I visited a university robotics group that studies how snakes crawl and coil. They want one air-driven snake robot: a chain of links on free-rolling wheels that moves only by bending its body flat on the floor. One a year is all we'd sell.

- **Curling.** It must close round a drum 200 mm across and reach at least 280° round one of 350 mm. Any joint should swing from one side to the other within 1 s.
- **Size.** Straight, it must lie on a 1.6 m bench. It may stand 240 mm high and weigh 5 kg, without its lines to the bench.
- **Handling.** People will snatch it up by the middle, so allow for twice its weight.
- **Tracking.** Their overhead camera follows two grey balls, 28 mm across. Both belong on the head, at least 100 mm apart, with nothing above them. The group also logs every joint's angle.
- **Supplies.** The bench gives filtered air at 6 bar; count on 5 at the joints. It also gives 24 V, of which the robot may take 26 W, and an RS-485 line.
- **Stopping.** At the stop button every joint must go limp within half a second. Nothing may jump when the air returns.
- **Floor.** Indoors, dry and flat, dusted with chalk to show tracks. Spent air mustn't blow on it.
- **Repairs.** The group has a bench, hand tools and students. A joint's drive must come out without parting the chain.

The grant covers about 15,000 euros, all in.

We'd build it as we build other laboratory apparatus. We have a toolroom and printers of our own, and regular suppliers for castings, mouldings, sheet metal, springs, electronics, heat treatment, coatings and catalogue pneumatics.

The designer's answer:

**What the drums and the hand ask**

The drums set the joint angles and the hand sets the strength. I expect 4.3 kg over about 1.4 m. Held at its middle, each half weighs 21 N and acts 0.345 m out, which is 7.3 N m. At twice the weight that is about 15 N m through the middle joint, far more than crawling asks of it.

**Ten links of 135 mm**

Along one link I need a pivot, a set of valves and a fixing for the next joint. The pivot flange reaches back 21 mm, the valve block takes 52, the joint lever's pad 33 and the round front of the next link 23. With 6 mm of gaps that makes a pitch of 135 mm.

The robot is 81 mm wide over the wheel screws. On the 350 mm drum each joint then bends 2 × atan(67.5 / 215.4) = 35°. Eight joints reach 278°, just short; nine reach 313°. The 200 mm drum needs 51° a joint, so I allow 60° each way. Fewer links of 190 mm would need 68° there.

**Rolling along, gripping across**

The snake moves only if each link rolls easily forwards and resists slipping sideways. Each link gets one axle with two urethane tyres, 25 mm across. Every wheel has two 684 ball bearings. The axle lies in a block keyed into the chassis, so it stays square to the link.

**Turning a joint with air**

A pair of 10 mm single-acting cylinders, pushing by turns, gives 39 N at 5 bar. On a 12.5 mm arm that gives 0.49 N m straight, but only half of it at 60°, and the cylinders would fill the flanks where the valves should lie. A bought single-vane actuator gives 0.49 N m at every angle, is 42 mm across and stands on the joint axis. It turns 180°, so outside stops at ±60° act before its vane reaches the end.

At 180°/s it sweeps 1.2 cm³/rad × 3.14 rad/s = 3.8 cm³/s, about 1.4 l/min of free air. A speed controller in each port is set to 3 l/min.

This torque can't skid a standing robot into shape. With friction of 0.5, swinging five links about the middle joint takes 4.2 N × 0.5 × 1.64 m = 3.4 N m. The robot must change shape as it rolls and start from a bent pose.

**A pivot to be lifted by**

The actuator's own bearings shouldn't carry 15 N m. Two flanged F698 bearings, 20 mm apart in one turned housing, take 15 / 0.020 = 750 N each against a static rating of about 910. The 8 mm shaft sees 15,000 / 50.3 = 300 MPa, so it is hardened 420 stainless steel. An Oldham coupling passes only torque and forgives 0.8 mm of offset.

Under the chassis, a milled aluminium lever from the link ahead is keyed and pinched on the shaft. A retaining washer below it keeps the joint together if the pinch screw works loose. The same lever meets the stops: two steel posts with urethane sleeves 6.5 mm thick. The posts stand 28 mm from the joint axis, so that the sleeves pass the pinch screw's head with over 2 mm to spare and still meet the lever at 60°.

The chassis is flat 6061-T6 plate, 4 mm thick. Its narrowest section, at the axle block's slot, has 28 mm of metal: 15,000 / (28 × 4² / 6) = 200 MPa against a yield of 240. A 3 mm plate would see 357.

**Air that lets go**

Valves at the bench would send sixteen tubes across the last joint. With valves on each body link, one supply and one exhaust tube serve the whole robot. Proportional valves would hold an angle better, but eighteen of them would weigh heavily on the grant. I use switching valves and accept that an angle is held against a load only by pulsing.

Each joint has two normally closed 3/2 valves, one for each chamber. Unpowered, both chambers are vented, so the joint is limp and returning air moves nothing. One two-position valve for both chambers would always push one way. A flat block on each actuator collects the exhaust, which goes back to the bench.

**Lines across nine joints**

The two 4 mm tubes arch over every joint but the first and are tied together at their crowns, about 174 mm up. Power and data cross in a six-core high-flex ribbon on the left of each joint. Soft sleeves at both ends aim it into a free loop, so that it bends there and not at its plugs.

**Boards and angles**

Each body link has a controller board on standoffs and a driver board plugged in above it. A hollow-shaft potentiometer on the actuator's shaft reads the angle. A pin in its ear keeps the case from turning. The head's board ends the data line.

With all eighteen valves on, the coils take 18 W and nine controllers take 9 × 0.03 A × 24 V = 6.5 W. That leaves 1.5 W for the regulators' own current.

**Head and tail**

The balls stand on 3 mm spring wire, 123 mm apart, with their centres at 194 mm, above the arches. The tail has a bent 5052 bracket for the exhaust union, the electric inlet and a clip that takes the pull of the supply tube.

**Making one**

A single robot pays for no moulds or dies. Chassis plates, head plate and sensor plates are laser cut, with their fits finished in a jig; cover and bracket are also bent. Hubs, housings, shafts, posts, tyres and balls are turned. Levers, axle blocks, air blocks and manifolds are milled. The air parts are to be anodised; the model still has them bare. Actuators, valves, fittings, bearings, coupling hubs and discs, and standoffs come from catalogues.

**Built from the tail, mended from above**

Each body link is built on its own plate, with the lever of the link ahead already on its shaft. The links are joined from tail to head, each lowered on the lever behind it and held by two screws. The actuators follow. To change one, take off its tubes and sensor plug and undo three screws; it lifts off with its potentiometer while the pivot still holds the chain.

**Check against the brief**

- Drums, curling right: up to 313° round the 350 mm one, met. Nose and tail then nearly touch, so the tail joint must be opened a little to lead its lines past the head. The 200 mm one needs 51° of 60°, but takes only seven links; how the other three pass outside the ring is to be tested. Curling left: missed, since the ribbon loops bow inwards and touch the drum. The ribbon must cross above each joint instead, beside the tubes and slack enough to be laid aside when a drive comes out, and its life in twist be tested.
- Swing within 1 s: missed by all joints but the first and last while the robot stands, since they can't skid its wheels: even two links take 4.2 N × 0.5 × 0.25 m = 0.53 N m. Lifted, the middle joint misses too: half the robot has 2.15 × 0.675² / 3 = 0.33 kg m², so 0.49 N m takes √(2 × 2.09 × 0.33 / 0.49) = 1.7 s. Rolling, or lifted for the outer joints, to be tested; 120° at 180°/s takes 0.67 s plus the time to fill. Standing needs at least 3.4 / 0.49 = 7 times the torque, so far larger drives; I must ask the group whether it will do that only the first and last joint can turn while the robot stands, and that the middle ones are slower when it is lifted.
- Length: met, 1,393 mm of 1,600 from front ball to tail elbow. Height: met, 208 mm of 240.
- Mass: 4.3 kg estimated, to be weighed.
- Lifting by the middle: to be tested. Bearings and plate hold by calculation, with thin margins. The lever grips only 9 mm of shaft, with an edge pressure near 6 × 15,000 / (8 × 9²) = 140 MPa. Held out by one end, the robot would put about 24 N m on the nearest joint: 24 / 0.020 = 1,200 N overloads its bearings, and 24,000 / 74.7 = 321 MPa bends its plate. This stays open: either both are made stronger, or the group agrees to lift it only by the middle, which I must ask.
- Markers: met, 28 mm balls 123 mm apart, nothing above. Joint angles: met, one sensor each.
- Air: the actuators are rated at 5 bar; the pressure left at the head with all joints working is to be tested. Power: met in use, when one valve of each joint is on: 9 + 6.5 = 15.5 W plus small losses. With all eighteen on it comes close to 26 W, to be measured. RS-485: met, ten stations with the host, of 32 allowed.
- Limp within 0.5 s: to be tested. No jump: met after a stop, by the valves' rest position. If the air alone fails, a valve left on would make its joint jump later; a pressure switch at the bench must then cut the 24 V, and isn't in the model yet.
- Exhaust off the floor: met. Drive out without parting the chain: met.
- Crawling: not proven; the model shows the motion but no forces. Whether 0.49 N m a joint drives the robot on, with its tyres' grip on chalk, must be worked out and then tested. Against the dust, the wheel bearings must be ordered shielded, as 684ZZ.
- Price: not costed; parts and our hours must be added up against the 15,000 euros before release. Switching valves, catalogue drives and parts without tooling serve it.
- Stops: a full stroke at rated torque brings up to 0.49 × 2.09 = 1.0 J, and at 6 bar 1.0 × 6 / 5 = 1.2 J. I estimate that a sleeve 4.5 mm thick and 17 mm across would take only 0.8. One 6.5 mm thick and 21 mm across, pressed by the same share of its thickness, is touched over a wider strip and takes about 0.8 × 6.5 / 4.5 × √(21 × 6.5 / (17 × 4.5)) = 1.5 J. Pressed to half its thickness, it lets the joint run 8° past its 60°, where the chassis plates still just clear each other. To be tested with a valve left on.

**Next**

In the model that follows, the ribbon still runs beside the joints.

1. Work out the ribbon's anchors and slack above the joints and redraw it; this holds up release.
2. Put both questions to the group; release waits for the answers.
3. Add the pressure switch, work out the torque for crawling and add up the price, all before release.

design.py (build123d, millimetres) builds the pieces and their assembly, and ends with product, the parts list, where each made piece names the folder of its shop programs. Its other words: bodies: what moves as one, the first standing still; joins: how the copies of a body hold; joints: a tree, each at 0 in the pose drawn; stops: copies that meet at the end of a range; rolls: how it runs on the floor; cables: drawn only; order: each copy with the way it comes from, and how far; show: about six seconds of the product at work; along: threaded on before the wire is fixed; yearly: how many are made in a year; spec: the ratings, loads, sizes and flows of such a product; drives: what moves each axis. Part 1 of 3:

FILE: design.py
"""Pneumatic snake robot: a head and nine body links on undriven wheels, bent by nine vane actuators.

Each link has its own frame: the origin on the floor under its front joint, +x toward the head, +y to its left.
"""
import cmath
import math
from itertools import accumulate

from build123d import *


# ---- Chain
PITCH = 135
SWING = 60  # each way, to the buffers
BENDS = (35, 38, 19, 29, 12, 20, 52, 25, 24)  # J1 to J9, to the right
NEAR, NEAR_HEADING = 4, 190  # the link whose front joint is the origin

# ---- Fits and holes
RUNNING, SLIP, LOCATING = 0.04, 0.01, 0.2
BEARING_PRESS, PIN_PRESS, PLUG_GRIP = 0.01, 0.02, 0.04
LEAD_IN, FLUSH = 0.3, 0.04
M2, M2_5, M3, M4, M5, M8, M10 = 2, 2.5, 3, 4, 5, 8, 10
M2_CLEAR, M2_5_CLEAR, M3_CLEAR, M3_SINK = 2.2, 2.7, 3.4, 6.8
THREAD_PITCH = {M2: 0.4, M2_5: 0.45, M3: 0.5, M4: 0.7, M5: 0.8, M8: 1, M10: 1}
M3_CORE, M5_CORE, RUN_OUT, SET_SCREW_L = 2.5, 4.2, 1, 4

# ---- Chassis and head plates
PLATE_Z, PLATE_T, PLATE_W = 19, 4, 46
DECK = PLATE_Z + PLATE_T
PLATE_REAR, TAPER_L, TAPER_W, PLATE_CORNER = -111, 20, 14, 3
EAR_FRONT, EAR_REAR, EAR_ROOT, EAR_Y, EAR_BLEND = 0.5, -10, -24, 32, 2  # ears carry the stops, and leave 33 of width beside the pivot
NOSE_START, NOSE_END, NOSE_W = -18, 24, 26
STANDOFF_XY = [(x, y) for x in (-31, -88) for y in (19, -19)]
STANDOFF_L, SHORT_STANDOFF_L, STANDOFF_AF, STANDOFF_THREAD_L, PLATE_STUD_L = 25, 8, 5, 6, 4

# ---- Axle and wheels
WHEEL_D, WHEEL_W, TYRE_EDGE, TYRE_GRIP = 25, 16, 2, 0.4
AXLE_X, AXLE_Z = -58, WHEEL_D / 2
AXLE_D, AXLE_L, AXLE_FLAT, AXLE_FLAT_L, AXLE_THREAD_L = 6, 48, 0.5, 6, 7
HUB_D = 14
HUB_FLANGE_D, HUB_FLANGE_T, HUB_WAIST = 16, 1, 7.8
WHEEL_BORE, WHEEL_BEARING_D, WHEEL_BEARING_W = 4, 9, 4  # bearing 684
WHEEL_SEAT = WHEEL_BEARING_D - BEARING_PRESS
WHEEL_STACK, WHEEL_FLOAT = 14, 0.3  # over both bearings; their inner rings float on the journal
JOURNAL_L = WHEEL_STACK + WHEEL_FLOAT
BLOCK_L, BLOCK_W, BLOCK_H, BLOCK_CORNER = 20, 40, 12, 2
BLOCK_SCREW_XY = [(6.5, 14), (-6.5, -14)]
BLOCK_KEY_L, BLOCK_KEY_W, PILOT_H = 18, 6, 2.5

# ---- Lever, shaft and pivot
LEVER_Z, LEVER_T, LEVER_W, LEVER_TAIL, LEVER_L, LEVER_CORNER = 8, 9, 16, 12, 58, 2
LEVER_PAD_AT, LEVER_PILOT_AT, LEVER_PILOT_D, LEVER_SCREWS_AT = 25, 45, 6, (37, 53)
SLIT, PINCH_AT = 1, 7.5
KEY_W, KEY_L, KEY_SEAT, KEYWAY_TO = 2, 6, 1.2, 5  # DIN 6885 key 2 x 2 x 6
SPACER_BORE, SPACER_L, SHOULDER_D = 8.1, 1, 11  # spacer and shoulder bear on the inner rings alone
PIVOT_D, PIVOT_W, PIVOT_FLANGE_D, PIVOT_FLANGE_T, PIVOT_RING_D, PIVOT_SHIELD_D = 19, 6, 22, 1.5, 11.5, 16.7  # two bearings F698
PIVOT_SEAT, PIVOT_BALL_D, PIVOT_BALL_R = PIVOT_D - BEARING_PRESS, 3.2, 6.75
HOUSING_D, HOUSING_L, HOUSING_FLANGE_D, HOUSING_FLANGE_T = 23, 23, 42, 5
PIVOT_LOW = LEVER_Z + LEVER_T + SPACER_L
HOUSING_Z = PIVOT_LOW + PIVOT_FLANGE_T
PIVOT_HIGH = HOUSING_Z + HOUSING_L + PIVOT_FLANGE_T
SPIGOT_L = DECK - HOUSING_Z
SHAFT_D, SHOULDER_T, SHAFT_HEAD_T, TONGUE_ROOT, UNDERCUT_D, UNDERCUT_W = 8, 0.5, 1.5, 0.5, 7.6, 1
E_CLIP_BORE, E_CLIP_D, E_CLIP_T, GROOVE_W, GROOVE_LAND, GROOVE_PLAY = 6, 12, 0.7, 0.75, 1.2, 0.3  # retaining washer DIN 6799 - 6
SHAFT_Z = LEVER_Z - GROOVE_PLAY - GROOVE_W - GROOVE_LAND
SHANK_L = PIVOT_HIGH - SHAFT_Z
KEY_AT = LEVER_Z + LEVER_T / 2 - SHAFT_Z
COUPLING_D, COUPLING_HUB_L, COUPLING_DISC_L, COUPLING_GAP, TONGUE_W, TONGUE_H = 15, 6.5, 4.7, 0.3, 4, 1.9  # Oldham coupling, size 15
HUB_SCREW_AT, HUB_SCREW_SEAT, HUB_SCREW_SPOT, HUB_SLIT = 5, 2.5, 4.7, 0.8
DISC_Z = PIVOT_HIGH + SHOULDER_T + SHAFT_HEAD_T + TONGUE_ROOT  # the disc lies on the shaft's tongue, clear of its root fillets
COUPLING_TOP = DISC_Z + COUPLING_DISC_L + COUPLING_GAP + COUPLING_HUB_L

# ---- Stops
STOP_R, STOP_D, STOP_L, STOP_HEAD_D, STOP_HEAD_T, STOP_AF = 28, 8, 10.5, 10, 1.5, 8  # far enough out for the buffers to pass the pinch screw's head
STOP_PILOT_L, STOP_RELIEF_D, STOP_RELIEF_W, STOP_STUD_L = 2, 3.8, 1.5, 10
BUFFER_D, BUFFER_L, BUFFER_GRIP = 21, 10, 0.2
STOP_ANGLE = SWING + math.degrees(math.asin((LEVER_W + BUFFER_D) / 2 / STOP_R))

# ---- Pillars and angle sensor
TIE_R, TIE_ANGLES = 18, (60, 180, 300)
PILLAR_L, PILLAR_THREAD_L, POST_L = 25, 8, 12
PILLAR_Z = DECK + HOUSING_FLANGE_T
SENSOR_PLATE_Z = PILLAR_Z + PILLAR_L
SENSOR_PLATE_T, SENSOR_PLATE_D, SENSOR_LOBE_D, SENSOR_HOLE_D = 2, 30, 7.5, 20  # the coupling's hub lifts out through it
POST_Z = SENSOR_PLATE_Z + SENSOR_PLATE_T
POT_D, POT_H, POT_LEADS_ANGLE = 27, 6.5, 122
POT_ROTOR_D, POT_ROTOR_PROUD, POT_WIPER_D, POT_WIPER_T = 11, 0.3, 22, 2
POT_EAR_R, POT_EAR_ANGLE, POT_EAR_W, POT_EAR_T, POT_SLOT_TRAVEL = 16.5, 240, 6.5, 1.5, 2
PIN_D, PIN_L = 2, 8  # keeps the potentiometer's case from turning
PIN_HOLE = PIN_D - PIN_PRESS

# ---- Vane actuator, a stock unit, and the air block on it
DRUM_D, DRUM_W, DRUM_EDGE, ACTUATOR_H, AIR_BLOCK_T = 42, 37, 0.3, 16, 5
ACTUATOR_Z = POST_Z + POST_L
AIR_BLOCK_Z = ACTUATOR_Z + ACTUATOR_H
DRUM_TOP = AIR_BLOCK_Z + AIR_BLOCK_T
ACTUATOR_BOSS_D, ACTUATOR_BOSS_H = 28, 2
OUTPUT_D, OUTPUT_L, OUTPUT_FLAT, VANE_HUB_D = 6, 15, 0.5, 8
PORT_ANGLES, PORT_FLAT, PORT_THREAD_L, PORT_L = (150, 210), 0.3, 4, 6.5
AIR_Y_XY, AIR_ELBOW_XY = (9.5, -3), (-4.5, -10)
AIR_RING_BORE, AIR_RING_CORD, AIR_RECESS_D, AIR_RECESS_H = 28, 1.5, 30.8, 1.2  # O-ring 28 x 1.5
AIR_THREAD_L, PLUG_L = 4.2, 4  # M5 and M3 ports
THROTTLE_D, THROTTLE_H, THROTTLE_AF, NEEDLE_H, KNOB_D, KNOB_H = 6, 8, 5.5, 18, 4.5, 3  # a speed controller in each port

# ---- Valves
MANIFOLD_FRONT, MANIFOLD_REAR, MANIFOLD_W, MANIFOLD_H = -24, -76, 14, 15
MANIFOLD_SCREW_X, MANIFOLD_THREAD_L = (-40, -72), 6.8
GALLERY_Z, SUPPLY_X, SUPPLY_TURN, SUPPLY_PORT_L = 10, -31, 45, 6.3
VALVE_X, VALVE_PORT_PITCH, VALVE_PORT_D, WORK_PORT_Y, WORK_PORT_L = -54, 5, 1.5, 4, 5.5
GALLERY_L = MANIFOLD_FRONT - VALVE_X - VALVE_PORT_PITCH + VALVE_PORT_D / 2
VALVE_SCREW_XZ, VALVE_THREAD_L = [(8.5, 2.8), (-8.5, -2.8)], 3.8
VALVE_BODY_L, VALVE_COIL_L, VALVE_W, VALVE_H = 23, 14, 10, 13

# ---- Fittings and tubes
TUBE_D, SHORT_TUBE_D, STUD_L, AIR_BORE = 4, 3.2, 3, 2.5
FITTING_AF, FITTING_D, Y_H, Y_PITCH, TUBE_GRIP = 8, 9, 25, 9, 11
ELBOW_H, ELBOW_REACH, ELBOW_TURN = 13, 15, 205
BARB_H, BARB_REACH = 4, 8
CROWN_X, CROWN_Z, CROWN_SLOPE = -77, 174, 0.3  # where the two arches cross and are tied

# ---- Boards
BOARD_T, BOARD_HOLE = 1.6, 3.2
GREEN_FRONT, GREEN_REAR, GREEN_W, GREEN_CORNER = -26, -98, 50, 2
GREEN_NOTCH_TO, GREEN_NOTCH_W = -40, 18
GREEN_Z = DECK + STANDOFF_L
STACK_X, STACK_Y, STACK_PINS, STACK_PITCH, STACK_HOLE = -62, 15.24, 16, 2.54, 1  # 0.1 inch headers
STACK_SOCKET_H, STACK_HEADER_H = 18.7, 2.5
TAN_L, TAN_W, TAN_CORNER = 47, 36, 3
TAN_Z = GREEN_Z + BOARD_T + STACK_SOCKET_H + STACK_HEADER_H
PH_PITCH, PH_HOLE, PH_SIDE_REACH, PH_SIDE_H, PH_TOP_H, PH_PLUG_OUT = 2, 0.75, 6.25, 4.8, 6, 2  # JST PH
BUS_WAYS, VALVE_WAYS, SENSOR_WAYS = 6, 4, 3
FRONT_BUS_X, FRONT_BUS_Y = -66, GREEN_W / 2 - PH_SIDE_REACH  # under the left edge, above the wheel
REAR_BUS_X, REAR_BUS_Y = GREEN_REAR + PH_SIDE_REACH, -7  # on the rear edge
TAN_PLUG_X, VALVE_PLUG_Y, SENSOR_PLUG_Y = -43.5, -6, 6.5
WIRE_D, TIE_D = 1.2, 1.5

# ---- Ribbon across each joint
# High-flex ribbon, six cores of 26 AWG in 0.05 strands, rated for constant flexing at 10 x its thickness; 100 long between its sleeves (112 at the head).
# Each sleeve points into the loop, whose radius is then 10.5 at full swing and 13 or more in the gait.
CORE_D, RIBBON_PITCH, RIBBON_Z = 1, 1.5, 45
RIBBON_R, RIBBON_BOW, RIBBON_APEX = 25, 0.45, 82  # the loop bows out so much for each degree short of full swing
SLEEVE_D, SLEEVE_L, SLEEVE_SQUEEZE, STRAP_AT = 5, 10, 0.5, -7  # a soft sleeve under each tie stands out past it
STRAP_W, STRAP_T, STRAP_NOTCH_D, STRAP_SUNK, STRAP_SPAN = 2.5, 1, 3, 0.8, 7  # cable ties
TAB_PAST, TAB_L, TAB_W = 4, 13, 14  # each tie is drawn round a tab of its board
FRONT_ANCHOR, REAR_ANCHOR, HEAD_ANCHOR = Location((-36, 29), 30), Location((-108, 11), 90), Location((-96.5, 9), 90)  # the sleeves' mouths, facing +x

# ---- Head and tail
HEAD_BOARD_FRONT, HEAD_BOARD_REAR, HEAD_BOARD_Z = -26, -93, DECK + SHORT_STANDOFF_L
HEAD_BUS_X = -64
COVER_Z = HEAD_BOARD_Z + BOARD_T + STANDOFF_L
COVER_T, COVER_BEND, COVER_FRONT, COVER_REAR, COVER_W, COVER_APRON = 1.5, 1.5, -20, -93, 46, 30
STALK_X, STALK_D = (17, -106), 3
BOSS_D, BOSS_L, BOSS_THREAD_L, BOSS_BORE, BOSS_BORE_L, BOSS_SCREW_AT = 9, 16, 7, 3.1, 8.5, 12
BOSS_STUD_L, BOSS_STUD_IN = 20, 6  # the front boss stands on a stud, whose end shows under the nose
BALL_D, BALL_Z, BALL_NECK_D, BALL_FOOT = 28, 194, 6, 16
BALL_PRESS, BALL_GRIP = 0.1, 10
STALK_Z = DECK + BOSS_L - BOSS_BORE_L
STALK_L = BALL_Z - BALL_FOOT + BALL_GRIP - STALK_Z
TAIL_T, TAIL_BEND, TAIL_W, TAIL_FRONT, TAIL_UPRIGHT, TAIL_REAR, TAIL_TOP = 3, 3, 18, -77, -115, -142, 85
BULKHEAD_X, BULKHEAD_HOLE, BULKHEAD_UP, BULKHEAD_DOWN, TAIL_ELBOW_H = -132, 10.5, 9, 20, 9
LUG_Y, LUG_L, LUG_H, LUG_HOLE_X, LUG_HOLE_UP, HOSE_SLOPE = 14.5, 14, 16, -134, 11, 55  # holds the supply tube's clip
CLIP_W, CLIP_T, CLIP_REACH = 6.5, 1, 8
TETHER_D, TETHER_CORE_D, TETHER_Z = 4.3, 1, 40
INLET_HOLE, INLET_AF, INLET_FLANGE_T, INLET_THREAD_L, LINE_SOCKET_L = 8.3, 11, 2.5, 6, 24  # connector M8 x 1, IEC 61076-2-104

BELOW = (Align.CENTER, Align.CENTER, Align.MAX)
ABOVE = (Align.CENTER, Align.CENTER, Align.MIN)
FLIP = Rot(180, 0, 0)


def polar(radius, angle):
    return radius * math.cos(math.radians(angle)), radius * math.sin(math.radians(angle))


def row(count, pitch):
    return [(n - (count - 1) / 2) * pitch for n in range(count)]


def rim(part, z, diameter):
    """The round edges of that diameter at height z."""
    return [e for e in part.edges().filter_by(GeomType.CIRCLE) if abs(e.arc_center.Z - z) < 1e-4 and abs(2 * e.radius - diameter) < 1e-4]


def blind_thread(size, length):
    """A tapped hole toward -z, its core drilled on for the tap's lead."""
    with BuildPart() as hole:
        Cylinder(size / 2, length, align=BELOW)
        Cylinder((size - THREAD_PITCH[size]) / 2, length + RUN_OUT, align=BELOW)
    return hole.part


TIE_XY = [polar(TIE_R, a) for a in TIE_ANGLES]
STOP_XY = [polar(STOP_R, a) for a in (STOP_ANGLE, -STOP_ANGLE)]
LEVER_SCREW_XY = [(at - PITCH, 0) for at in LEVER_SCREWS_AT]
PIN_XY = polar(POT_EAR_R, POT_EAR_ANGLE)
STALK_XY = [(x, 0) for x in STALK_X]


# ==== Plates

def plate_rear_outline(front):
    """What head and chassis plates share: a strip that tapers at its rear."""
    half = [(front, PLATE_W / 2), (PLATE_REAR + TAPER_L, PLATE_W / 2), (PLATE_REAR, TAPER_W / 2)]
    return half + [(x, -y) for x, y in reversed(half)]


def plate_holes():
    """Holes for the lever, the axle block and the standoffs."""
    with BuildSketch() as holes:
        with Locations(*LEVER_SCREW_XY, *[(AXLE_X + x, y) for x, y in BLOCK_SCREW_XY]):
            Circle(M3_CLEAR / 2)
        with Locations((LEVER_PILOT_AT - PITCH, 0)):
            Circle(LEVER_PILOT_D / 2)
        with Locations((AXLE_X, 0)):
            SlotOverall(BLOCK_KEY_L, BLOCK_KEY_W, rotation=90)
        with Locations(*STANDOFF_XY):
            Circle(M3 / 2)
    return holes.sketch


def make_chassis_plate():
    ear = [(EAR_FRONT, EAR_Y), (EAR_REAR, EAR_Y), (EAR_ROOT, PLATE_W / 2)]
    with BuildPart() as plate:
        with BuildSketch() as outline:
            Polygon(*plate_rear_outline(0), align=None)
            Polygon(*ear, *[(x, -y) for x, y in reversed(ear)], align=None)
            Circle(PLATE_W / 2)
            fillet([v for v in outline.vertices() if v.X > 0 and abs(v.Y) < PLATE_W / 2 and v.Y], EAR_BLEND)
            fillet([v for v in outline.vertices() if v.X < 0 or abs(v.Y) > EAR_Y - 1], PLATE_CORNER)
        extrude(amount=PLATE_T)
        extrude(plate_holes(), amount=PLATE_T, mode=Mode.SUBTRACT)
        Hole(HOUSING_D / 2)
        with Locations(*STOP_XY):
            Hole(M5 / 2)
        with Locations(*[(x, 0) for x in MANIFOLD_SCREW_X]):
            Hole(M3_CLEAR / 2)
        with Locations(*[Pos(x, y) * FLIP for x, y in TIE_XY]):
            CounterSinkHole(M3_CLEAR / 2, M3_SINK / 2, counter_sink_angle=90)
        chamfer(rim(plate, PLATE_T, HOUSING_D), LEAD_IN)
    return plate.part


def make_head_plate():
    shoulder = NOSE_START + (PLATE_W - NOSE_W) / 2
    with BuildPart() as plate:
        with BuildSketch() as outline:
            Polygon(*plate_rear_outline(NOSE_START), (shoulder, -NOSE_W / 2), (NOSE_END, -NOSE_W / 2), (NOSE_END, NOSE_W / 2), (shoulder, NOSE_W / 2), align=None)
            fillet(outline.vertices(), PLATE_CORNER)
        extrude(amount=PLATE_T)
        extrude(plate_holes(), amount=PLATE_T, mode=Mode.SUBTRACT)
        with Locations(STALK_XY[0]):
            Hole(M3_CLEAR / 2)
        with Locations(Pos(*STALK_XY[1]) * FLIP):
            CounterSinkHole(M3_CLEAR / 2, M3_SINK / 2, counter_sink_angle=90)
    return plate.part


def make_head_cover():
    """A flat top with an apron bent down in front; the top's underside is z = 0."""
    inner = COVER_FRONT - COVER_T
    with BuildPart() as cover:
        with BuildSketch(Plane.XZ) as section:
            Polygon((COVER_REAR, 0), (inner, 0), (inner, -COVER_APRON), (COVER_FRONT, -COVER_APRON), (COVER_FRONT, COVER_T), (COVER_REAR, COVER_T), align=None)
            fillet(section.vertices().sort_by_distance((inner, 0, 0))[0], COVER_BEND)
            fillet(section.vertices().sort_by_distance((COVER_FRONT, COVER_T, 0))[0], COVER_BEND + COVER_T)
        extrude(amount=COVER_W / 2, both=True)
        fillet(cover.edges().filter_by(Axis.Z).group_by(Axis.X)[0] + cover.edges().filter_by(Axis.X).group_by(Axis.Z)[0], PLATE_CORNER)
        with Locations(*STANDOFF_XY):
            Hole(M3_CLEAR / 2)
    return cover.part


def make_tail_bracket():
    """A strip bent to a Z, which holds the exhaust line's bulkhead union, the supply tube's clip and the electric inlet; its foot's underside is z = 0."""
    top, back = TAIL_TOP - DECK, TAIL_UPRIGHT - TAIL_T
    inside, outside = [(TAIL_UPRIGHT, TAIL_T), (back, top - TAIL_T)], [(back, 0), (TAIL_UPRIGHT, top)]
    with BuildPart() as bracket:
        with BuildSketch(Plane.XZ) as section:
            Polygon((TAIL_FRONT, 0), (TAIL_FRONT, TAIL_T), inside[0], outside[1], (TAIL_REAR, top), (TAIL_REAR, top - TAIL_T), inside[1], outside[0], align=None)
            for points, radius in ((inside, TAIL_BEND), (outside, TAIL_BEND + TAIL_T)):
                fillet([section.vertices().sort_by_distance((*p, 0))[0] for p in points], radius)
        extrude(amount=TAIL_W / 2, both=True)
        with BuildSketch(Plane.YZ.offset(TAIL_REAR)) as lug:
            Polygon((0, top - TAIL_T), (LUG_Y + TAIL_T, top - TAIL_T), (LUG_Y + TAIL_T, top + LUG_H), (LUG_Y, top + LUG_H), (LUG_Y, top), (0, top), align=None)
            fillet(lug.vertices().sort_by_distance((LUG_Y, top, 0))[0], TAIL_BEND)
            fillet(lug.vertices().sort_by_distance((LUG_Y + TAIL_T, top - TAIL_T, 0))[0], TAIL_BEND + TAIL_T)
        extrude(amount=LUG_L)
        ends = bracket.edges().filter_by(Axis.Z).group_by(Axis.X)
        fillet([ends[0].sort_by(Axis.Y)[0], *ends[-1], *bracket.edges().filter_by(Axis.Y).group_by(Axis.Z)[-1]], PLATE_CORNER)
        with Locations(*LEVER_SCREW_XY):
            Hole(M3_CLEAR / 2)
        with Locations((BULKHEAD_X, 0)):
            Hole(BULKHEAD_HOLE / 2)
        with Locations(Plane((TAIL_UPRIGHT, 0, TETHER_Z - DECK), z_dir=(1, 0, 0))):
            Hole(INLET_HOLE / 2)
        with Locations(Plane.XZ.shift_origin((LUG_HOLE_X, 0, top + LUG_HOLE_UP))):
            Hole(M3_CLEAR / 2)
    return bracket.part


def make_sensor_plate():
    with BuildPart() as plate:
        with BuildSketch():
            Circle(SENSOR_PLATE_D / 2)
            for reach, angle in [(TIE_R, a) for a in TIE_ANGLES] + [(POT_EAR_R, POT_EAR_ANGLE)]:
                with Locations(polar(reach / 2, angle)):
                    SlotCenterToCenter(reach, SENSOR_LOBE_D, rotation=angle)
        extrude(amount=SENSOR_PLATE_T)
        Hole(SENSOR_HOLE_D / 2)
        with Locations(*TIE_XY):
            Hole(M3_CLEAR / 2)
        with Locations(PIN_XY):
            Hole(PIN_HOLE / 2)
    return plate.part


# ==== Axle and wheels

def make_axle_block():
    """Hangs under the plate, keyed into its slot; its top face is z = 0."""
    with BuildPart() as block:
        with BuildSketch():
            RectangleRounded(BLOCK_L, BLOCK_W, BLOCK_CORNER)
        extrude(amount=-BLOCK_H)
        with BuildSketch():
            SlotOverall(BLOCK_KEY_L - LOCATING, BLOCK_KEY_W - LOCATING, rotation=90)
        extrude(amount=PILOT_H)
        chamfer(block.edges().group_by(Axis.Z)[-1], LEAD_IN)
        with Locations(*BLOCK_SCREW_XY):
            Hole(M3 / 2)
        with Locations(Plane.XZ.shift_origin((0, 0, AXLE_Z - PLATE_Z))):
            Hole(AXLE_D / 2)
        with Locations(Plane((BLOCK_L / 2, 0, AXLE_Z - PLATE_Z), z_dir=(1, 0, 0))):
            Hole(M3 / 2, BLOCK_L / 2)
    return block.part


def make_axle():
    end = AXLE_L / 2 + JOURNAL_L
    with BuildPart() as axle:
        Cylinder((AXLE_D - RUNNING) / 2, AXLE_L)
        Cylinder((WHEEL_BORE - SLIP) / 2, 2 * end)
        for side in (1, -1):
            chamfer(rim(axle, side * end, WHEEL_BORE - SLIP) + rim(axle, side * AXLE_L / 2, AXLE_D - RUNNING), LEAD_IN)
            with Locations(Plane((0, 0, side * end), z_dir=(0, 0, side))):
                add(blind_thread(M2_5, AXLE_THREAD_L), mode=Mode.SUBTRACT)
        with Locations((AXLE_D - AXLE_FLAT, 0)):
            Box(AXLE_D, AXLE_D, AXLE_FLAT_L, mode=Mode.SUBTRACT)
    return axle.part


def make_wheel_hub():
    with BuildPart() as hub:
        Cylinder(HUB_D / 2, WHEEL_W, align=ABOVE)
        Cylinder(HUB_FLANGE_D / 2, HUB_FLANGE_T, align=ABOVE)
        Hole(HUB_WAIST / 2)
        Cylinder(WHEEL_SEAT / 2, WHEEL_BEARING_W, align=ABOVE, mode=Mode.SUBTRACT)
        with Locations((0, 0, WHEEL_W)):
            Hole(WHEEL_SEAT / 2, WHEEL_W - WHEEL_STACK + WHEEL_BEARING_W)
        chamfer(rim(hub, WHEEL_W, HUB_D) + rim(hub, WHEEL_W, WHEEL_SEAT) + rim(hub, 0, WHEEL_SEAT), LEAD_IN)
    return hub.part


def make_tyre():
    with BuildPart() as tyre:
        Cylinder(WHEEL_D / 2, WHEEL_W - HUB_FLANGE_T, align=ABOVE)
        fillet(tyre.edges().filter_by(GeomType.CIRCLE), TYRE_EDGE)
        Hole((HUB_D - TYRE_GRIP) / 2)
    return tyre.part


def sleeve(outside, bore, length):
    with BuildPart() as part:
        Cylinder(outside / 2, length, align=ABOVE)
        Hole(bore / 2)
    return part.part


# ==== Joint

def drum_outline():
    """Round, with a flat on each flank."""
    with BuildSketch() as outline:
        Circle(DRUM_D / 2)
        Rectangle(2 * DRUM_D, DRUM_W, mode=Mode.INTERSECT)
    return outline.sketch


def make_air_block():
    """Lies on the actuator's closed top; its recess, sealed by an O-ring, joins the valves' exhaust to the line."""
    with BuildPart() as block:
        extrude(drum_outline(), amount=AIR_BLOCK_T)
        chamfer(block.edges().group_by(Axis.Z)[-1], DRUM_EDGE)
        Cylinder(AIR_RECESS_D / 2, AIR_RECESS_H, align=ABOVE, mode=Mode.SUBTRACT)
        with Locations(*TIE_XY):
            Hole(M3_CLEAR / 2)
        with Locations(AIR_Y_XY, AIR_ELBOW_XY):
            Hole(M5 / 2)
    return block.part


def make_shaft():
    """Its head lies on the upper bearing and carries the coupling's lower tongue; the lever is keyed on its foot, above a retaining washer.

    Hardened, since a lifted robot hangs on it.
    """
    head = SHANK_L + SHOULDER_T
    with BuildPart() as shaft:
        Cylinder((SHAFT_D - SLIP) / 2, SHANK_L, align=ABOVE)
        with Locations((0, 0, SHANK_L - UNDERCUT_W)):
            add(sleeve(SHOULDER_D, UNDERCUT_D, UNDERCUT_W), mode=Mode.SUBTRACT)
        with Locations((0, 0, GROOVE_LAND)):
            add(sleeve(SHOULDER_D, E_CLIP_BORE, GROOVE_W), mode=Mode.SUBTRACT)
        with Locations((0, 0, SHANK_L)):
            Cylinder(SHOULDER_D / 2, SHOULDER_T, align=ABOVE)
        with Locations((0, 0, head)):
            Cylinder(COUPLING_D / 2, SHAFT_HEAD_T + TONGUE_ROOT + TONGUE_H, align=ABOVE)
        with BuildSketch(Plane.XZ):
            with Locations(*[(x, head + SHAFT_HEAD_T) for x in row(2, COUPLING_D + TONGUE_W)]):
                RectangleRounded(COUPLING_D, COUPLING_D, TONGUE_ROOT, align=(Align.CENTER, Align.MIN))
        extrude(amount=COUPLING_D, both=True, mode=Mode.SUBTRACT)
        chamfer(rim(shaft, 0, SHAFT_D - SLIP), LEAD_IN)
        with BuildSketch(Plane.YZ.offset(SHAFT_D / 2 - KEY_SEAT)):
            with Locations((0, KEY_AT)):
                SlotOverall(KEY_L, KEY_W, rotation=90)
        extrude(amount=KEY_W, mode=Mode.SUBTRACT)
    return shaft.part


def make_pivot_housing():
    """Both pivot bearings sit in its one bore. Its spigot is piloted in the chassis plate, and the pillars clamp its flange on it."""
    spigot = HOUSING_D - RUNNING
    with BuildPart() as housing:
        Cylinder(spigot / 2, SPIGOT_L, align=ABOVE)
        with Locations((0, 0, SPIGOT_L)):
            Cylinder(HOUSING_FLANGE_D / 2, HOUSING_FLANGE_T, align=ABOVE)
            Cylinder(HOUSING_D / 2, HOUSING_L - SPIGOT_L, align=ABOVE)
        Hole(PIVOT_SEAT / 2)
        chamfer(rim(housing, 0, spigot) + rim(housing, 0, PIVOT_SEAT) + rim(housing, HOUSING_L, PIVOT_SEAT) + rim(housing, HOUSING_L, HOUSING_D), LEAD_IN)
        with Locations(*TIE_XY):
            Hole(M3_CLEAR / 2)
    return housing.part


def make_pivot_spacer():
    """The lever is pushed up against it before it is pinched, which takes out the pivot's end play."""
    return sleeve(SHOULDER_D, SPACER_BORE, SPACER_L)


def make_stop_post():
    """Its shoulder seats under the plate at z = 0, and its stud is piloted there; the head keeps the buffer on."""
    with BuildPart() as post:
        Cylinder(STOP_HEAD_D / 2, STOP_L + STOP_HEAD_T, align=BELOW)
        with Locations((0, 0, -STOP_L)):
            add(sleeve(STOP_HEAD_D, STOP_D, STOP_L), mode=Mode.SUBTRACT)
        Box(2 * STOP_HEAD_D, STOP_AF, 2 * (STOP_L + STOP_HEAD_T), mode=Mode.INTERSECT)
        Cylinder((M5 - RUNNING) / 2, STOP_PILOT_L, align=ABOVE)
        Cylinder(STOP_RELIEF_D / 2, STOP_STUD_L, align=ABOVE)
        with Locations((0, 0, STOP_STUD_L)):
            Cylinder(M5 / 2, STOP_STUD_L - STOP_PILOT_L - STOP_RELIEF_W, align=BELOW)
        chamfer(rim(post, STOP_STUD_L, M5), (M5 - STOP_RELIEF_D) / 2)
    return post.part


def make_stop_buffer():
    return sleeve(BUFFER_D, STOP_D - BUFFER_GRIP, BUFFER_L)


def lever_outline(start):
    with BuildSketch() as outline:
        with Locations((start, 0)):
            RectangleRounded(LEVER_L - start, LEVER_W, LEVER_CORNER, align=(Align.MIN, Align.CENTER))
    return outline.sketch


def make_clamp_lever():
    """Screwed under the rear of a link, and pinched on the shaft of the next; the shaft's axis is z."""
    pad = PLATE_Z - LEVER_Z
    with BuildPart() as lever:
        extrude(lever_outline(-LEVER_TAIL), amount=LEVER_T)
        extrude(lever_outline(LEVER_PAD_AT), amount=pad)
        with Locations((LEVER_PILOT_AT, 0)):
            Cylinder((LEVER_PILOT_D - RUNNING) / 2, pad + PILOT_H, align=ABOVE)
        Hole(SHAFT_D / 2)
        chamfer(rim(lever, pad + PILOT_H, LEVER_PILOT_D - RUNNING) + rim(lever, LEVER_T, SHAFT_D), LEAD_IN)
        with Locations(*[(at, 0) for at in LEVER_SCREWS_AT]):
            Hole(M3 / 2)
        with BuildSketch():
            Rectangle(KEYWAY_TO, KEY_W, align=(Align.MIN, Align.CENTER))
            Rectangle(LEVER_TAIL, SLIT, align=(Align.MAX, Align.CENTER))
        extrude(amount=pad, mode=Mode.SUBTRACT)
        with Locations(Plane((-PINCH_AT, -LEVER_W / 2, LEVER_T / 2), z_dir=(0, -1, 0))):
            CounterBoreHole(M3 / 2, M3_CLEAR / 2, LEVER_W / 2, LEVER_W)
    return lever.part


# ==== Valve manifold

def make_valve_manifold():
    """A valve lies on each flank. They share the supply and exhaust cross holes, and each has a work port of its own."""
    supply, exhaust = VALVE_X + VALVE_PORT_PITCH, VALVE_X - VALVE_PORT_PITCH
    with BuildPart() as manifold:
        with Locations((MANIFOLD_REAR, 0)):
            Box(MANIFOLD_FRONT - MANIFOLD_REAR, MANIFOLD_W, MANIFOLD_H, align=(Align.MIN, Align.CENTER, Align.MIN))
        with Locations(*[Pos(x, 0) * FLIP for x in MANIFOLD_SCREW_X]):
            add(blind_thread(M3, MANIFOLD_THREAD_L), mode=Mode.SUBTRACT)
        with Locations(Plane((MANIFOLD_FRONT, 0, GALLERY_Z), z_dir=(1, 0, 0))):
            CounterBoreHole(AIR_BORE / 2, M3 / 2, PLUG_L + 1, GALLERY_L)
        with Locations((SUPPLY_X, 0, MANIFOLD_H)):
            CounterBoreHole(M5_CORE / 2, M5 / 2, AIR_THREAD_L, SUPPLY_PORT_L)
        with Locations((exhaust, 0, MANIFOLD_H), (VALVE_X, WORK_PORT_Y, MANIFOLD_H), (VALVE_X, -WORK_PORT_Y, MANIFOLD_H)):
            CounterBoreHole(M3_CORE / 2, M3 / 2, PORT_THREAD_L, WORK_PORT_L)
        with Locations(*[Plane.XZ.shift_origin((x, 0, GALLERY_Z)) for x in (supply, exhaust)]):
            Hole(VALVE_PORT_D / 2)
        for side in (1, -1):
            flank = Pos(VALVE_X, side * MANIFOLD_W / 2, GALLERY_Z) * Rot(-90 * side, 0, 0)
            with Locations(flank):
                Hole(VALVE_PORT_D / 2, MANIFOLD_W / 2 - WORK_PORT_Y)
                with Locations(*VALVE_SCREW_XZ):
                    add(blind_thread(M2, VALVE_THREAD_L), mode=Mode.SUBTRACT)
    return manifold.part


# ==== Markers

def make_stalk_boss():
    """Screwed to the head plate from below; a set screw clamps the stalk in its bore."""
    with BuildPart() as boss:
        add(sleeve(BOSS_D, M3_CORE, BOSS_L))
        chamfer(rim(boss, BOSS_L, BOSS_D), LEAD_IN)
        Cylinder(M3 / 2, BOSS_THREAD_L, align=ABOVE, mode=Mode.SUBTRACT)
        with Locations((0, 0, BOSS_L)):
            Hole(BOSS_BORE / 2, BOSS_BORE_L)
        with Locations(Plane((0, -BOSS_D / 2, BOSS_SCREW_AT), z_dir=(0, -1, 0))):
            Hole(M3 / 2, BOSS_D / 2)
    return boss.part


def make_marker_stalk():
    """Plain spring wire, which comes back from a knock."""
    with BuildPart() as stalk:
        Cylinder(STALK_D / 2, STALK_L, align=ABOVE)
        chamfer(stalk.edges().filter_by(GeomType.CIRCLE), LEAD_IN)
    return stalk.part


def make_marker_ball():
    with BuildPart() as ball:
        Sphere(BALL_D / 2)
        Cylinder(BALL_NECK_D / 2, BALL_FOOT, align=BELOW)
        with Locations(Pos(0, 0, -BALL_FOOT) * FLIP):
            Hole((STALK_D - BALL_PRESS) / 2, BALL_GRIP)
    return ball.part


# ==== Boards, bare

STACK_XY = [(STACK_X + x, y) for y in (STACK_Y, -STACK_Y) for x in row(STACK_PINS, STACK_PITCH)]


def strap_ways(anchor):
    """Where a cable tie passes a board: a notch in the edge of its tab, and a hole."""
    return [tuple((anchor * Pos(STRAP_AT, y)).position)[:2] for y in row(2, STRAP_SPAN)[::-1]]


def strap_tab(anchor, length):
    with BuildSketch() as tab:
        with Locations(anchor * Pos(STRAP_AT + TAB_PAST, STRAP_SPAN / 2)):
            Rectangle(length, TAB_W, align=(Align.MAX, Align.MAX))
    return tab.sketch


def green_outline():
    """Notched in front for the supply fitting, with a tab for the ribbon's tie at each end."""
    with BuildSketch() as outline:
        with Locations((GREEN_REAR, 0)):
            Rectangle(GREEN_FRONT - GREEN_REAR, GREEN_W, align=(Align.MIN, Align.CENTER))
        add([strap_tab(FRONT_ANCHOR, TAB_L), strap_tab(REAR_ANCHOR, 2 * TAB_PAST)])
        with Locations((GREEN_NOTCH_TO, 0)):
            Rectangle(GREEN_W, GREEN_NOTCH_W, align=(Align.MIN, Align.CENTER), mode=Mode.SUBTRACT)
        fillet(outline.vertices(), GREEN_CORNER)
        with Locations(strap_ways(FRONT_ANCHOR)[0], strap_ways(REAR_ANCHOR)[0]):
            Circle(STRAP_NOTCH_D / 2, mode=Mode.SUBTRACT)
    return outline.sketch


def tan_outline():
    with BuildSketch() as outline:
        with Locations((STACK_X, 0)):
            Rectangle(TAN_L, TAN_W)
        chamfer(outline.vertices(), TAN_CORNER)
    return outline.sketch


def head_board_outline():
    with BuildSketch() as outline:
        with Locations((HEAD_BOARD_REAR, 0)):
            Rectangle(HEAD_BOARD_FRONT - HEAD_BOARD_REAR, GREEN_W, align=(Align.MIN, Align.CENTER))
        add(strap_tab(HEAD_ANCHOR, 2 * TAB_PAST))
        fillet(outline.vertices(), GREEN_CORNER)
        with Locations(strap_ways(HEAD_ANCHOR)[0]):
            Circle(STRAP_NOTCH_D / 2, mode=Mode.SUBTRACT)
    return outline.sketch


def board(outline, *holes):
    with BuildPart() as part:
        extrude(outline, amount=BOARD_T)
        for diameter, places in holes:
            with Locations(*places):
                Hole(diameter / 2)
    return part.part


def make_controller_board():
    bus = [pin for step in row(BUS_WAYS, PH_PITCH) for pin in ((FRONT_BUS_X + step, FRONT_BUS_Y), (REAR_BUS_X, REAR_BUS_Y + step))]
    return board(green_outline(), (BOARD_HOLE, STANDOFF_XY), (STACK_HOLE, STACK_XY), (PH_HOLE, bus),
                 (STRAP_NOTCH_D, [strap_ways(anchor)[1] for anchor in (FRONT_ANCHOR, REAR_ANCHOR)]))


def make_driver_board():
    plugs = [(TAN_PLUG_X, at + y) for at, ways in ((VALVE_PLUG_Y, VALVE_WAYS), (SENSOR_PLUG_Y, SENSOR_WAYS)) for y in row(ways, PH_PITCH)]
    return board(tan_outline(), (STACK_HOLE, STACK_XY), (PH_HOLE, plugs))


def make_terminator_board():
    bus = [(HEAD_BUS_X, REAR_BUS_Y + step) for step in row(BUS_WAYS, PH_PITCH)]
    return board(head_board_outline(), (BOARD_HOLE, STANDOFF_XY), (PH_HOLE, bus), (STRAP_NOTCH_D, strap_ways(HEAD_ANCHOR)[1:]))


# ==== Bought parts

def hexagon(across_flats, z=0):
    with BuildSketch(Plane.XY.offset(z)) as sketch:
        RegularPolygon(across_flats / 2, 6, major_radius=False)
    return sketch.sketch


def make_cap_screw(d, length):
    """ISO 4762"""
    head, key = {M2_5: (4.5, 2), M3: (5.5, 2.5)}[d]
    with BuildPart() as screw:
        Cylinder(head / 2, d, align=ABOVE)
        Cylinder(d / 2, length, align=BELOW)
        extrude(hexagon(key, d), amount=-0.55 * d, mode=Mode.SUBTRACT)
    return screw.part


def make_pan_screw(d, length):
    """ISO 7045"""
    head, high = {M2: (4, 1.6), M2_5: (5, 2.1), M3: (5.6, 2.4)}[d]
    with BuildPart() as screw:
        Cylinder(head / 2, high, align=ABOVE)
        chamfer(rim(screw, high, head), high / 2.5)
        Cylinder(d / 2, length, align=BELOW)
        with BuildSketch(Plane.XY.offset(high)):
            Rectangle(0.9 * d, 0.2 * d)
            Rectangle(0.2 * d, 0.9 * d)
        extrude(amount=-high / 2, mode=Mode.SUBTRACT)
    return screw.part


def make_countersunk_screw(length):
    """ISO 10642 M3"""
    with BuildPart() as screw:
        Cone(M3 / 2, 6.72 / 2, 1.86, align=BELOW)
        Cylinder(M3 / 2, length, align=BELOW)
        extrude(hexagon(2), amount=-1.2, mode=Mode.SUBTRACT)
    return screw.part


def make_set_screw(length):
    """ISO 4026 M3"""
    with BuildPart() as screw:
        Cylinder(M3 / 2, length, align=BELOW)
        chamfer(rim(screw, -length, M3), 0.36)
        extrude(hexagon(1.5), amount=-1.5, mode=Mode.SUBTRACT)
    return screw.part


def make_nut(d, across_flats, high):
    with BuildPart() as nut:
        extrude(hexagon(across_flats), amount=high)
        Hole(d / 2)
    return nut.part


def make_sensor_pin():
    """ISO 2338"""
    with BuildPart() as pin:
        Cylinder(PIN_D / 2, PIN_L, align=ABOVE)
        chamfer(pin.edges().filter_by(GeomType.CIRCLE), PIN_D / 10)
    return pin.part


def make_shaft_clip():
    """DIN 6799, open toward +x"""
    with BuildPart() as clip:
        add(sleeve(E_CLIP_D, E_CLIP_BORE, E_CLIP_T))
        Box(E_CLIP_D, 5.26, E_CLIP_T, align=(Align.MIN, Align.CENTER, Align.MIN), mode=Mode.SUBTRACT)
    return clip.part


def make_o_ring(bore, cord):
    with BuildPart() as ring:
        Torus((bore + cord) / 2, cord / 2)
    return ring.part


def make_pivot_outer_ring():
    with BuildPart() as ring:
        Cylinder(PIVOT_D / 2, PIVOT_W, align=ABOVE)
        Cylinder(PIVOT_FLANGE_D / 2, PIVOT_FLANGE_T, align=ABOVE)
        Hole((PIVOT_RING_D + 0.1) / 2)
        with Locations(Pos(0, 0, PIVOT_W), FLIP):
            Hole(PIVOT_SHIELD_D / 2, 0.3)
        with Locations((0, 0, PIVOT_W / 2)):
            Torus(PIVOT_BALL_R, (PIVOT_BALL_D + RUNNING) / 2, mode=Mode.SUBTRACT)
    return ring.part


def make_pivot_inner_ring():
    with BuildPart() as ring:
        add(sleeve(PIVOT_RING_D, SHAFT_D, PIVOT_W))
        with Locations((0, 0, PIVOT_W / 2)):
            Torus(PIVOT_BALL_R, PIVOT_BALL_D / 2)
    return ring.part


def make_wheel_outer_ring():
    with BuildPart() as ring:
        add(sleeve(WHEEL_BEARING_D, 5.7, WHEEL_BEARING_W))
        with Locations(Pos(0, 0, WHEEL_BEARING_W), FLIP):
            Hole(7.6 / 2, 0.3)
    return ring.part


def make_key():
    with BuildPart() as key:
        with BuildSketch():
            SlotOverall(KEY_L, KEY_W)
        extrude(amount=KEY_W)
    return key.part


def make_standoff(length, stud):
    with BuildPart() as standoff:
        extrude(hexagon(STANDOFF_AF), amount=length)
        Cylinder(M3 / 2, stud, align=BELOW)
        with Locations((0, 0, length)):
            Hole(M3 / 2, STANDOFF_THREAD_L)
    return standoff.part


def make_pillar():
    with BuildPart() as pillar:
        extrude(hexagon(STANDOFF_AF), amount=PILLAR_L)
        with Locations(FLIP, Pos(0, 0, PILLAR_L)):
            Hole(M3 / 2, PILLAR_THREAD_L)
    return pillar.part


def flatted(diameter, flat):
    """A shaft's section, its flat toward +x."""
    with BuildSketch() as section:
        Circle(diameter / 2)
        with Locations((diameter - flat, 0)):
            Rectangle(diameter, diameter, mode=Mode.SUBTRACT)
    return section.sketch


PORTS = [Rot(0, 0, a) * Pos(DRUM_D / 2 - PORT_FLAT, 0, ACTUATOR_H / 2) * Rot(0, 90, 0) for a in PORT_ANGLES]


def make_actuator_case():
    """Its mounting face is z = 0; a port leads to each side of the vane, which is not drawn."""
    with BuildPart() as case:
        extrude(drum_outline(), amount=ACTUATOR_H)
        Cylinder(ACTUATOR_BOSS_D / 2, ACTUATOR_BOSS_H, align=BELOW)
        chamfer(case.faces().sort_by(Axis.Z)[-1].edges() + rim(case, -ACTUATOR_BOSS_H, ACTUATOR_BOSS_D), DRUM_EDGE)
        with Locations(*TIE_XY):
            Hole(M3_CLEAR / 2)
        with Locations(*PORTS):
            Box(ACTUATOR_H, ACTUATOR_H, 1, align=ABOVE, mode=Mode.SUBTRACT)
            CounterBoreHole(M3_CORE / 2, M3 / 2, PORT_THREAD_L, PORT_L)
        with Locations(Pos(0, 0, -ACTUATOR_BOSS_H) * FLIP):
            Hole((OUTPUT_D + RUNNING) / 2, ACTUATOR_BOSS_H + ACTUATOR_H - 1)
        with Locations((0, 0, ACTUATOR_H / 2)):
            Cylinder(VANE_HUB_D / 2 + 0.2, ACTUATOR_H / 2 + 0.1, mode=Mode.SUBTRACT)
    return case.part


def make_actuator_output():
    with BuildPart() as output:
        extrude(flatted(OUTPUT_D - SLIP, OUTPUT_FLAT).moved(Pos(0, 0, -OUTPUT_L)), amount=OUTPUT_L - ACTUATOR_BOSS_H)
        with Locations((0, 0, -ACTUATOR_BOSS_H)):
            Cylinder((OUTPUT_D - SLIP) / 2, ACTUATOR_BOSS_H + ACTUATOR_H - 1.5, align=ABOVE)
        with Locations((0, 0, ACTUATOR_H / 2)):
            Cylinder(VANE_HUB_D / 2, ACTUATOR_H / 2)
    return output.part


HUB_SCREW = Pos(HUB_SCREW_SEAT, HUB_SCREW_AT, COUPLING_HUB_L / 2) * Rot(0, 90, 0)


def make_coupling_hub():
    """Its bore takes the flat of the actuator's shaft, and a screw draws its slit shut; tongue and screw lie along x."""
    with BuildPart() as hub:
        Cylinder(COUPLING_D / 2, COUPLING_HUB_L + TONGUE_H, align=ABOVE)
        with Locations(*[(0, y, COUPLING_HUB_L) for y in row(2, COUPLING_D + TONGUE_W)]):
            Box(COUPLING_D, COUPLING_D, TONGUE_H, align=ABOVE, mode=Mode.SUBTRACT)
        extrude(flatted(OUTPUT_D, OUTPUT_FLAT), amount=COUPLING_HUB_L + TONGUE_H, mode=Mode.SUBTRACT)
        Box(HUB_SLIT, COUPLING_D, COUPLING_HUB_L, align=(Align.CENTER, Align.MIN, Align.MIN), mode=Mode.SUBTRACT)
        with Locations(HUB_SCREW):
            CounterBoreHole(M2_5 / 2, M2_5_CLEAR / 2, HUB_SCREW_SEAT, COUPLING_D)
            Cylinder(HUB_SCREW_SPOT / 2, COUPLING_D, align=ABOVE, mode=Mode.SUBTRACT)
    return hub.part


def make_coupling_disc():
    """Slides on both tongues, so the actuator may stand 0.8 off the pivot's axis."""
    with BuildPart() as disc:
        Cylinder(COUPLING_D / 2, COUPLING_DISC_L, align=ABOVE)
        Box(TONGUE_W, COUPLING_D, TONGUE_H, align=ABOVE, mode=Mode.SUBTRACT)
        with Locations((0, 0, COUPLING_DISC_L)):
            Box(COUPLING_D, TONGUE_W, TONGUE_H, align=BELOW, mode=Mode.SUBTRACT)
    return disc.part


def make_potentiometer_case():
    """Rides on its own rotor; a pin in the slot of its ear keeps it from turning. The controller takes the zero, with the links laid straight."""
    with BuildPart() as case:
        Cylinder(POT_D / 2, POT_H - 2 * POT_ROTOR_PROUD)
        with BuildSketch(Plane.XY.offset(POT_ROTOR_PROUD - POT_H / 2)):
            with Locations(polar((POT_EAR_R + POT_SLOT_TRAVEL / 2) / 2, POT_EAR_ANGLE)):
                SlotCenterToCenter(POT_EAR_R + POT_SLOT_TRAVEL / 2, POT_EAR_W, rotation=POT_EAR_ANGLE)
            with Locations(PIN_XY):
                SlotCenterToCenter(POT_SLOT_TRAVEL, PIN_D + RUNNING, rotation=POT_EAR_ANGLE, mode=Mode.SUBTRACT)
        extrude(amount=POT_EAR_T)
        with Locations(Rot(0, 0, POT_LEADS_ANGLE) * Pos(POT_D / 2, 0)):
            Box(3, 6, 3)
        Hole((POT_ROTOR_D + 0.1) / 2)
        Cylinder(POT_WIPER_D / 2 + 0.2, POT_WIPER_T + 0.1, mode=Mode.SUBTRACT)
    return case.part


def make_potentiometer_rotor():
    with BuildPart() as rotor:
        Cylinder(POT_ROTOR_D / 2, POT_H)
        Cylinder(POT_WIPER_D / 2, POT_WIPER_T)
        extrude(flatted(OUTPUT_D, OUTPUT_FLAT), amount=POT_H, both=True, mode=Mode.SUBTRACT)
    return rotor.part


def make_solenoid_valve():
    """It lies on its gasket at z = 0; supply, work and exhaust ports in a row, the coil toward -x."""
    with BuildPart() as valve:
        Box(VALVE_BODY_L, VALVE_W, VALVE_H, align=ABOVE)
        with Locations((-(VALVE_BODY_L + VALVE_COIL_L) / 2, 0, 0.5)):
            Box(VALVE_COIL_L, VALVE_W - 0.5, VALVE_H - 1, align=ABOVE)
        chamfer(valve.edges().filter_by(Axis.X).group_by(Axis.Z)[-2], 1.5)
        with Locations(*VALVE_SCREW_XZ):
            Hole(M2_CLEAR / 2)
        with Locations(*[(x, 0) for x in row(3, VALVE_PORT_PITCH)]):
            Cylinder(VALVE_PORT_D / 2, 4, align=ABOVE, mode=Mode.SUBTRACT)
    return valve.part


def push_in_mouth(length, tube):
    """The barrel and release collar of a push-in fitting, its mouth at z = 0."""
    with BuildPart() as mouth:
        Cylinder(FITTING_D / 2, 1, align=BELOW)
        Cylinder(tube / 2 + 1, 2.5, align=BELOW)
        with Locations((0, 0, -2.5)):
            Cylinder(FITTING_D / 2 - 0.1, length - 2.5, align=BELOW)
    return mouth.part


def make_y_fitting():
    mouths = [(x, 0, Y_H) for x in row(2, Y_PITCH + 0.2)]
    fork = Y_H - TUBE_GRIP - 2
    with BuildPart() as fitting:
        Cylinder(M5 / 2, STUD_L, align=BELOW)
        extrude(hexagon(FITTING_AF), amount=4)
        Cylinder(3.8, fork, align=ABOVE)
        with BuildSketch(Plane.XY.offset(fork - 3)):
            SlotCenterToCenter(Y_PITCH, FITTING_D + 0.4)
        extrude(amount=6)
        with Locations(*mouths):
            add(push_in_mouth(TUBE_GRIP, TUBE_D))
            CounterBoreHole(AIR_BORE / 2, TUBE_D / 2, TUBE_GRIP, Y_H - fork)
        with Locations((0, 0, fork)):
            Cylinder(AIR_BORE / 2, fork + STUD_L, align=BELOW, mode=Mode.SUBTRACT)
            Box(Y_PITCH + 3, 3, AIR_BORE, mode=Mode.SUBTRACT)
    return fitting.part


def make_exhaust_elbow():
    mouth = Pos(ELBOW_REACH, 0, ELBOW_H) * Rot(0, 90, 0)
    with BuildPart() as elbow:
        Cylinder(M5 / 2, STUD_L, align=BELOW)
        extrude(hexagon(FITTING_AF), amount=4)
        Cylinder(3.8, ELBOW_H + 5, align=ABOVE)
        with Locations(mouth):
            add(push_in_mouth(ELBOW_REACH, SHORT_TUBE_D))
            CounterBoreHole(1, SHORT_TUBE_D / 2, TUBE_GRIP, ELBOW_REACH)
        with Locations((0, 0, ELBOW_H + 1.5)):
            Cylinder(AIR_BORE / 2, ELBOW_H + 1.5 + STUD_L, align=BELOW, mode=Mode.SUBTRACT)
    return elbow.part

def make_barb_elbow():
    barb = Pos(BARB_REACH, 0, BARB_H) * Rot(0, 90, 0)
    with BuildPart() as elbow:
        Cylinder(M3 / 2, STUD_L, align=BELOW)
        Cylinder(2.5, BARB_H + 2, align=ABOVE)
        extrude(hexagon(4.5, BARB_H + 2), amount=1.2)
        with Locations(barb):
            Cylinder(1.2, BARB_REACH, align=BELOW)
            Hole(0.7, BARB_REACH)
        with Locations((0, 0, BARB_H + 1)):
            Cylinder(0.9, BARB_H + 1, align=BELOW, mode=Mode.SUBTRACT)
            Cylinder(0.75, BARB_H + 1 + STUD_L, align=BELOW, mode=Mode.SUBTRACT)
    return elbow.part


def make_restrictor_elbow():
    """A speed controller: its needle, set by the slotted knob and held by a lock nut, meters the air in; its check valve, not drawn, lets it out freely."""
    barb = Pos(BARB_REACH, 0, BARB_H) * Rot(0, 90, 0)
    with BuildPart() as elbow:
        Cylinder(M3 / 2, STUD_L, align=BELOW)
        Cylinder(THROTTLE_D / 2, THROTTLE_H, align=ABOVE)
        extrude(hexagon(THROTTLE_AF, THROTTLE_H), amount=2.5)
        extrude(hexagon(KNOB_D, THROTTLE_H + 2.5), amount=1.5)
        Cylinder(1.25, NEEDLE_H, align=ABOVE)
        with Locations((0, 0, NEEDLE_H)):
            Cylinder(KNOB_D / 2, KNOB_H, align=BELOW)
            Box(KNOB_D, 0.6, 0.8, align=BELOW, mode=Mode.SUBTRACT)
        with Locations(barb):
            Cylinder(1.2, BARB_REACH, align=BELOW)
            Hole(0.7, BARB_REACH)
        with Locations((0, 0, BARB_H + 1)):
            Hole(0.75, BARB_H + 1 + STUD_L)
    return elbow.part


def make_tube_plug():
    with BuildPart() as plug:
        Cylinder((TUBE_D + PLUG_GRIP) / 2, TUBE_GRIP, align=BELOW)
        Cylinder(3, 6, align=ABOVE)
    return plug.part


def make_bulkhead_union():
    with BuildPart() as union:
        Cylinder(M10 / 2, BULKHEAD_DOWN, align=BELOW)
        extrude(hexagon(12), amount=3)
        with Locations((0, 0, BULKHEAD_UP)):
            add(push_in_mouth(BULKHEAD_UP, TUBE_D))
        with Locations(Pos(0, 0, BULKHEAD_UP), Pos(0, 0, -BULKHEAD_DOWN) * FLIP):
            CounterBoreHole(AIR_BORE / 2, TUBE_D / 2, TUBE_GRIP, BULKHEAD_DOWN)
    return union.part


def make_tail_elbow():
    mouth = Pos(-ELBOW_REACH, 0, -TAIL_ELBOW_H) * Rot(0, -90, 0)
    with BuildPart() as elbow:
        Cylinder((TUBE_D + PLUG_GRIP) / 2, TUBE_GRIP, align=ABOVE)
        Cylinder(3.8, TAIL_ELBOW_H + 5, align=BELOW)
        with Locations(mouth):
            add(push_in_mouth(ELBOW_REACH, TUBE_D))
            CounterBoreHole(1, TUBE_D / 2, TUBE_GRIP, ELBOW_REACH)
        with Locations((0, 0, TUBE_GRIP)):
            Hole(AIR_BORE / 2, TUBE_GRIP + TAIL_ELBOW_H + 1.5)
    return elbow.part


def make_inlet():
    """A panel plug: a thread for its nut toward -z, and one for the line's socket toward +z."""
    with BuildPart() as inlet:
        Cylinder(M8 / 2, INLET_THREAD_L, align=BELOW)
        Cylinder(M8 / 2, INLET_FLANGE_T + INLET_THREAD_L + 1, align=ABOVE)
        extrude(hexagon(INLET_AF), amount=INLET_FLANGE_T)
    return inlet.part


def make_line_socket():
    """Moulded on the tether's cable; its coupling nut begins at z = 0."""
    with BuildPart() as socket:
        Cylinder(5, INLET_THREAD_L + 2, align=ABOVE)
        Cylinder(4.2, LINE_SOCKET_L - 6, align=ABOVE)
        Cylinder(3.2, LINE_SOCKET_L, align=ABOVE)
        Cylinder(M8 / 2, INLET_THREAD_L, align=ABOVE, mode=Mode.SUBTRACT)
        with Locations((0, 0, LINE_SOCKET_L)):
            Hole(TETHER_D / 2, 6)
    return socket.part


def make_hose_clip():
    """A P-clip as screwed shut: its foot lies on z = 0, and the tube runs along x."""
    loop = TUBE_D / 2 + CLIP_T
    with BuildPart() as clip:
        with BuildSketch(Plane.YZ):
            with Locations((-CLIP_W / 2, 0)):
                Rectangle(CLIP_REACH + CLIP_W / 2, 2 * CLIP_T, align=(Align.MIN, Align.MIN))
            with Locations((CLIP_REACH, loop)):
                Circle(loop)
                Circle(TUBE_D / 2 - 0.1, mode=Mode.SUBTRACT)
        extrude(amount=CLIP_W / 2, both=True)
        Hole(M3_CLEAR / 2)
    return clip.part


def make_ribbon_sleeve():
    """Its mouth is z = 0; the ribbon's end is split, and its six cores fill the bore."""
    with BuildPart() as tube:
        Cylinder(SLEEVE_D / 2, SLEEVE_L, align=BELOW)
        Hole(1.5 * CORE_D)
    return tube.part


def make_cable_tie():
    """As drawn tight round a board, whose far face is z = 0, and a sleeve that runs along x."""
    wide, neck, deep = STRAP_SPAN - 2 * STRAP_SUNK, SLEEVE_D - SLEEVE_SQUEEZE, BOARD_T + SLEEVE_D / 2
    with BuildSketch() as bundle:
        Polygon((wide / 2, 0), (-wide / 2, 0), (-wide / 2, -BOARD_T), (-neck / 2, -deep), (neck / 2, -deep), (wide / 2, -BOARD_T), align=None)
        with Locations((0, -deep)):
            Circle(neck / 2)
    with BuildPart() as tie:
        with BuildSketch(Plane.YZ):
            add(offset(bundle.sketch, STRAP_T))
            add(bundle.sketch, mode=Mode.SUBTRACT)
        extrude(amount=STRAP_W / 2, both=True)
        Box(STRAP_W + 2, STRAP_W + 2, 3, align=ABOVE)
    return tie.part


def pins(count, pitch, side, low, high):
    with BuildPart() as part:
        with Locations(*[(x, 0, low) for x in row(count, pitch)]):
            Box(side, side, high - low, align=ABOVE)
    return part.part


def make_stacking_socket():
    with BuildPart() as socket:
        Box(STACK_PINS * STACK_PITCH, STACK_PITCH, STACK_SOCKET_H, align=ABOVE)
        add(pins(STACK_PINS, STACK_PITCH, 0.64, -BOARD_T - 1, 0))
        add(pins(STACK_PINS, STACK_PITCH, 0.64 - PLUG_GRIP, STACK_SOCKET_H - 6.5, STACK_SOCKET_H), mode=Mode.SUBTRACT)
    return socket.part


def make_pin_header():
    with BuildPart() as header:
        Box(STACK_PINS * STACK_PITCH, STACK_PITCH, STACK_HEADER_H, align=ABOVE)
        add(pins(STACK_PINS, STACK_PITCH, 0.64, -6, STACK_HEADER_H + BOARD_T + 1))
    return header.part


def make_ph_plug(ways, thick=3):
    """JST PH housing with its key rib; it goes in toward -z, and the socket's mouth is z = 0."""
    length = (ways + 0.4) * PH_PITCH
    with BuildPart() as plug:
        Box(length, thick, 4.5, align=BELOW)
        Box(length + 1, 4.4, PH_PLUG_OUT, align=ABOVE)
        with Locations((0, 1.8, 0)):
            Box(length - 3, 0.8, 4, align=BELOW)
    return plug.part


PH_SIDE_MOUTH = Pos(0, PH_SIDE_REACH, PH_SIDE_H / 2) * Rot(0, 180, 0) * Rot(-90, 0, 0)
PH_TOP_MOUTH = Pos(0, 0.55, PH_TOP_H)
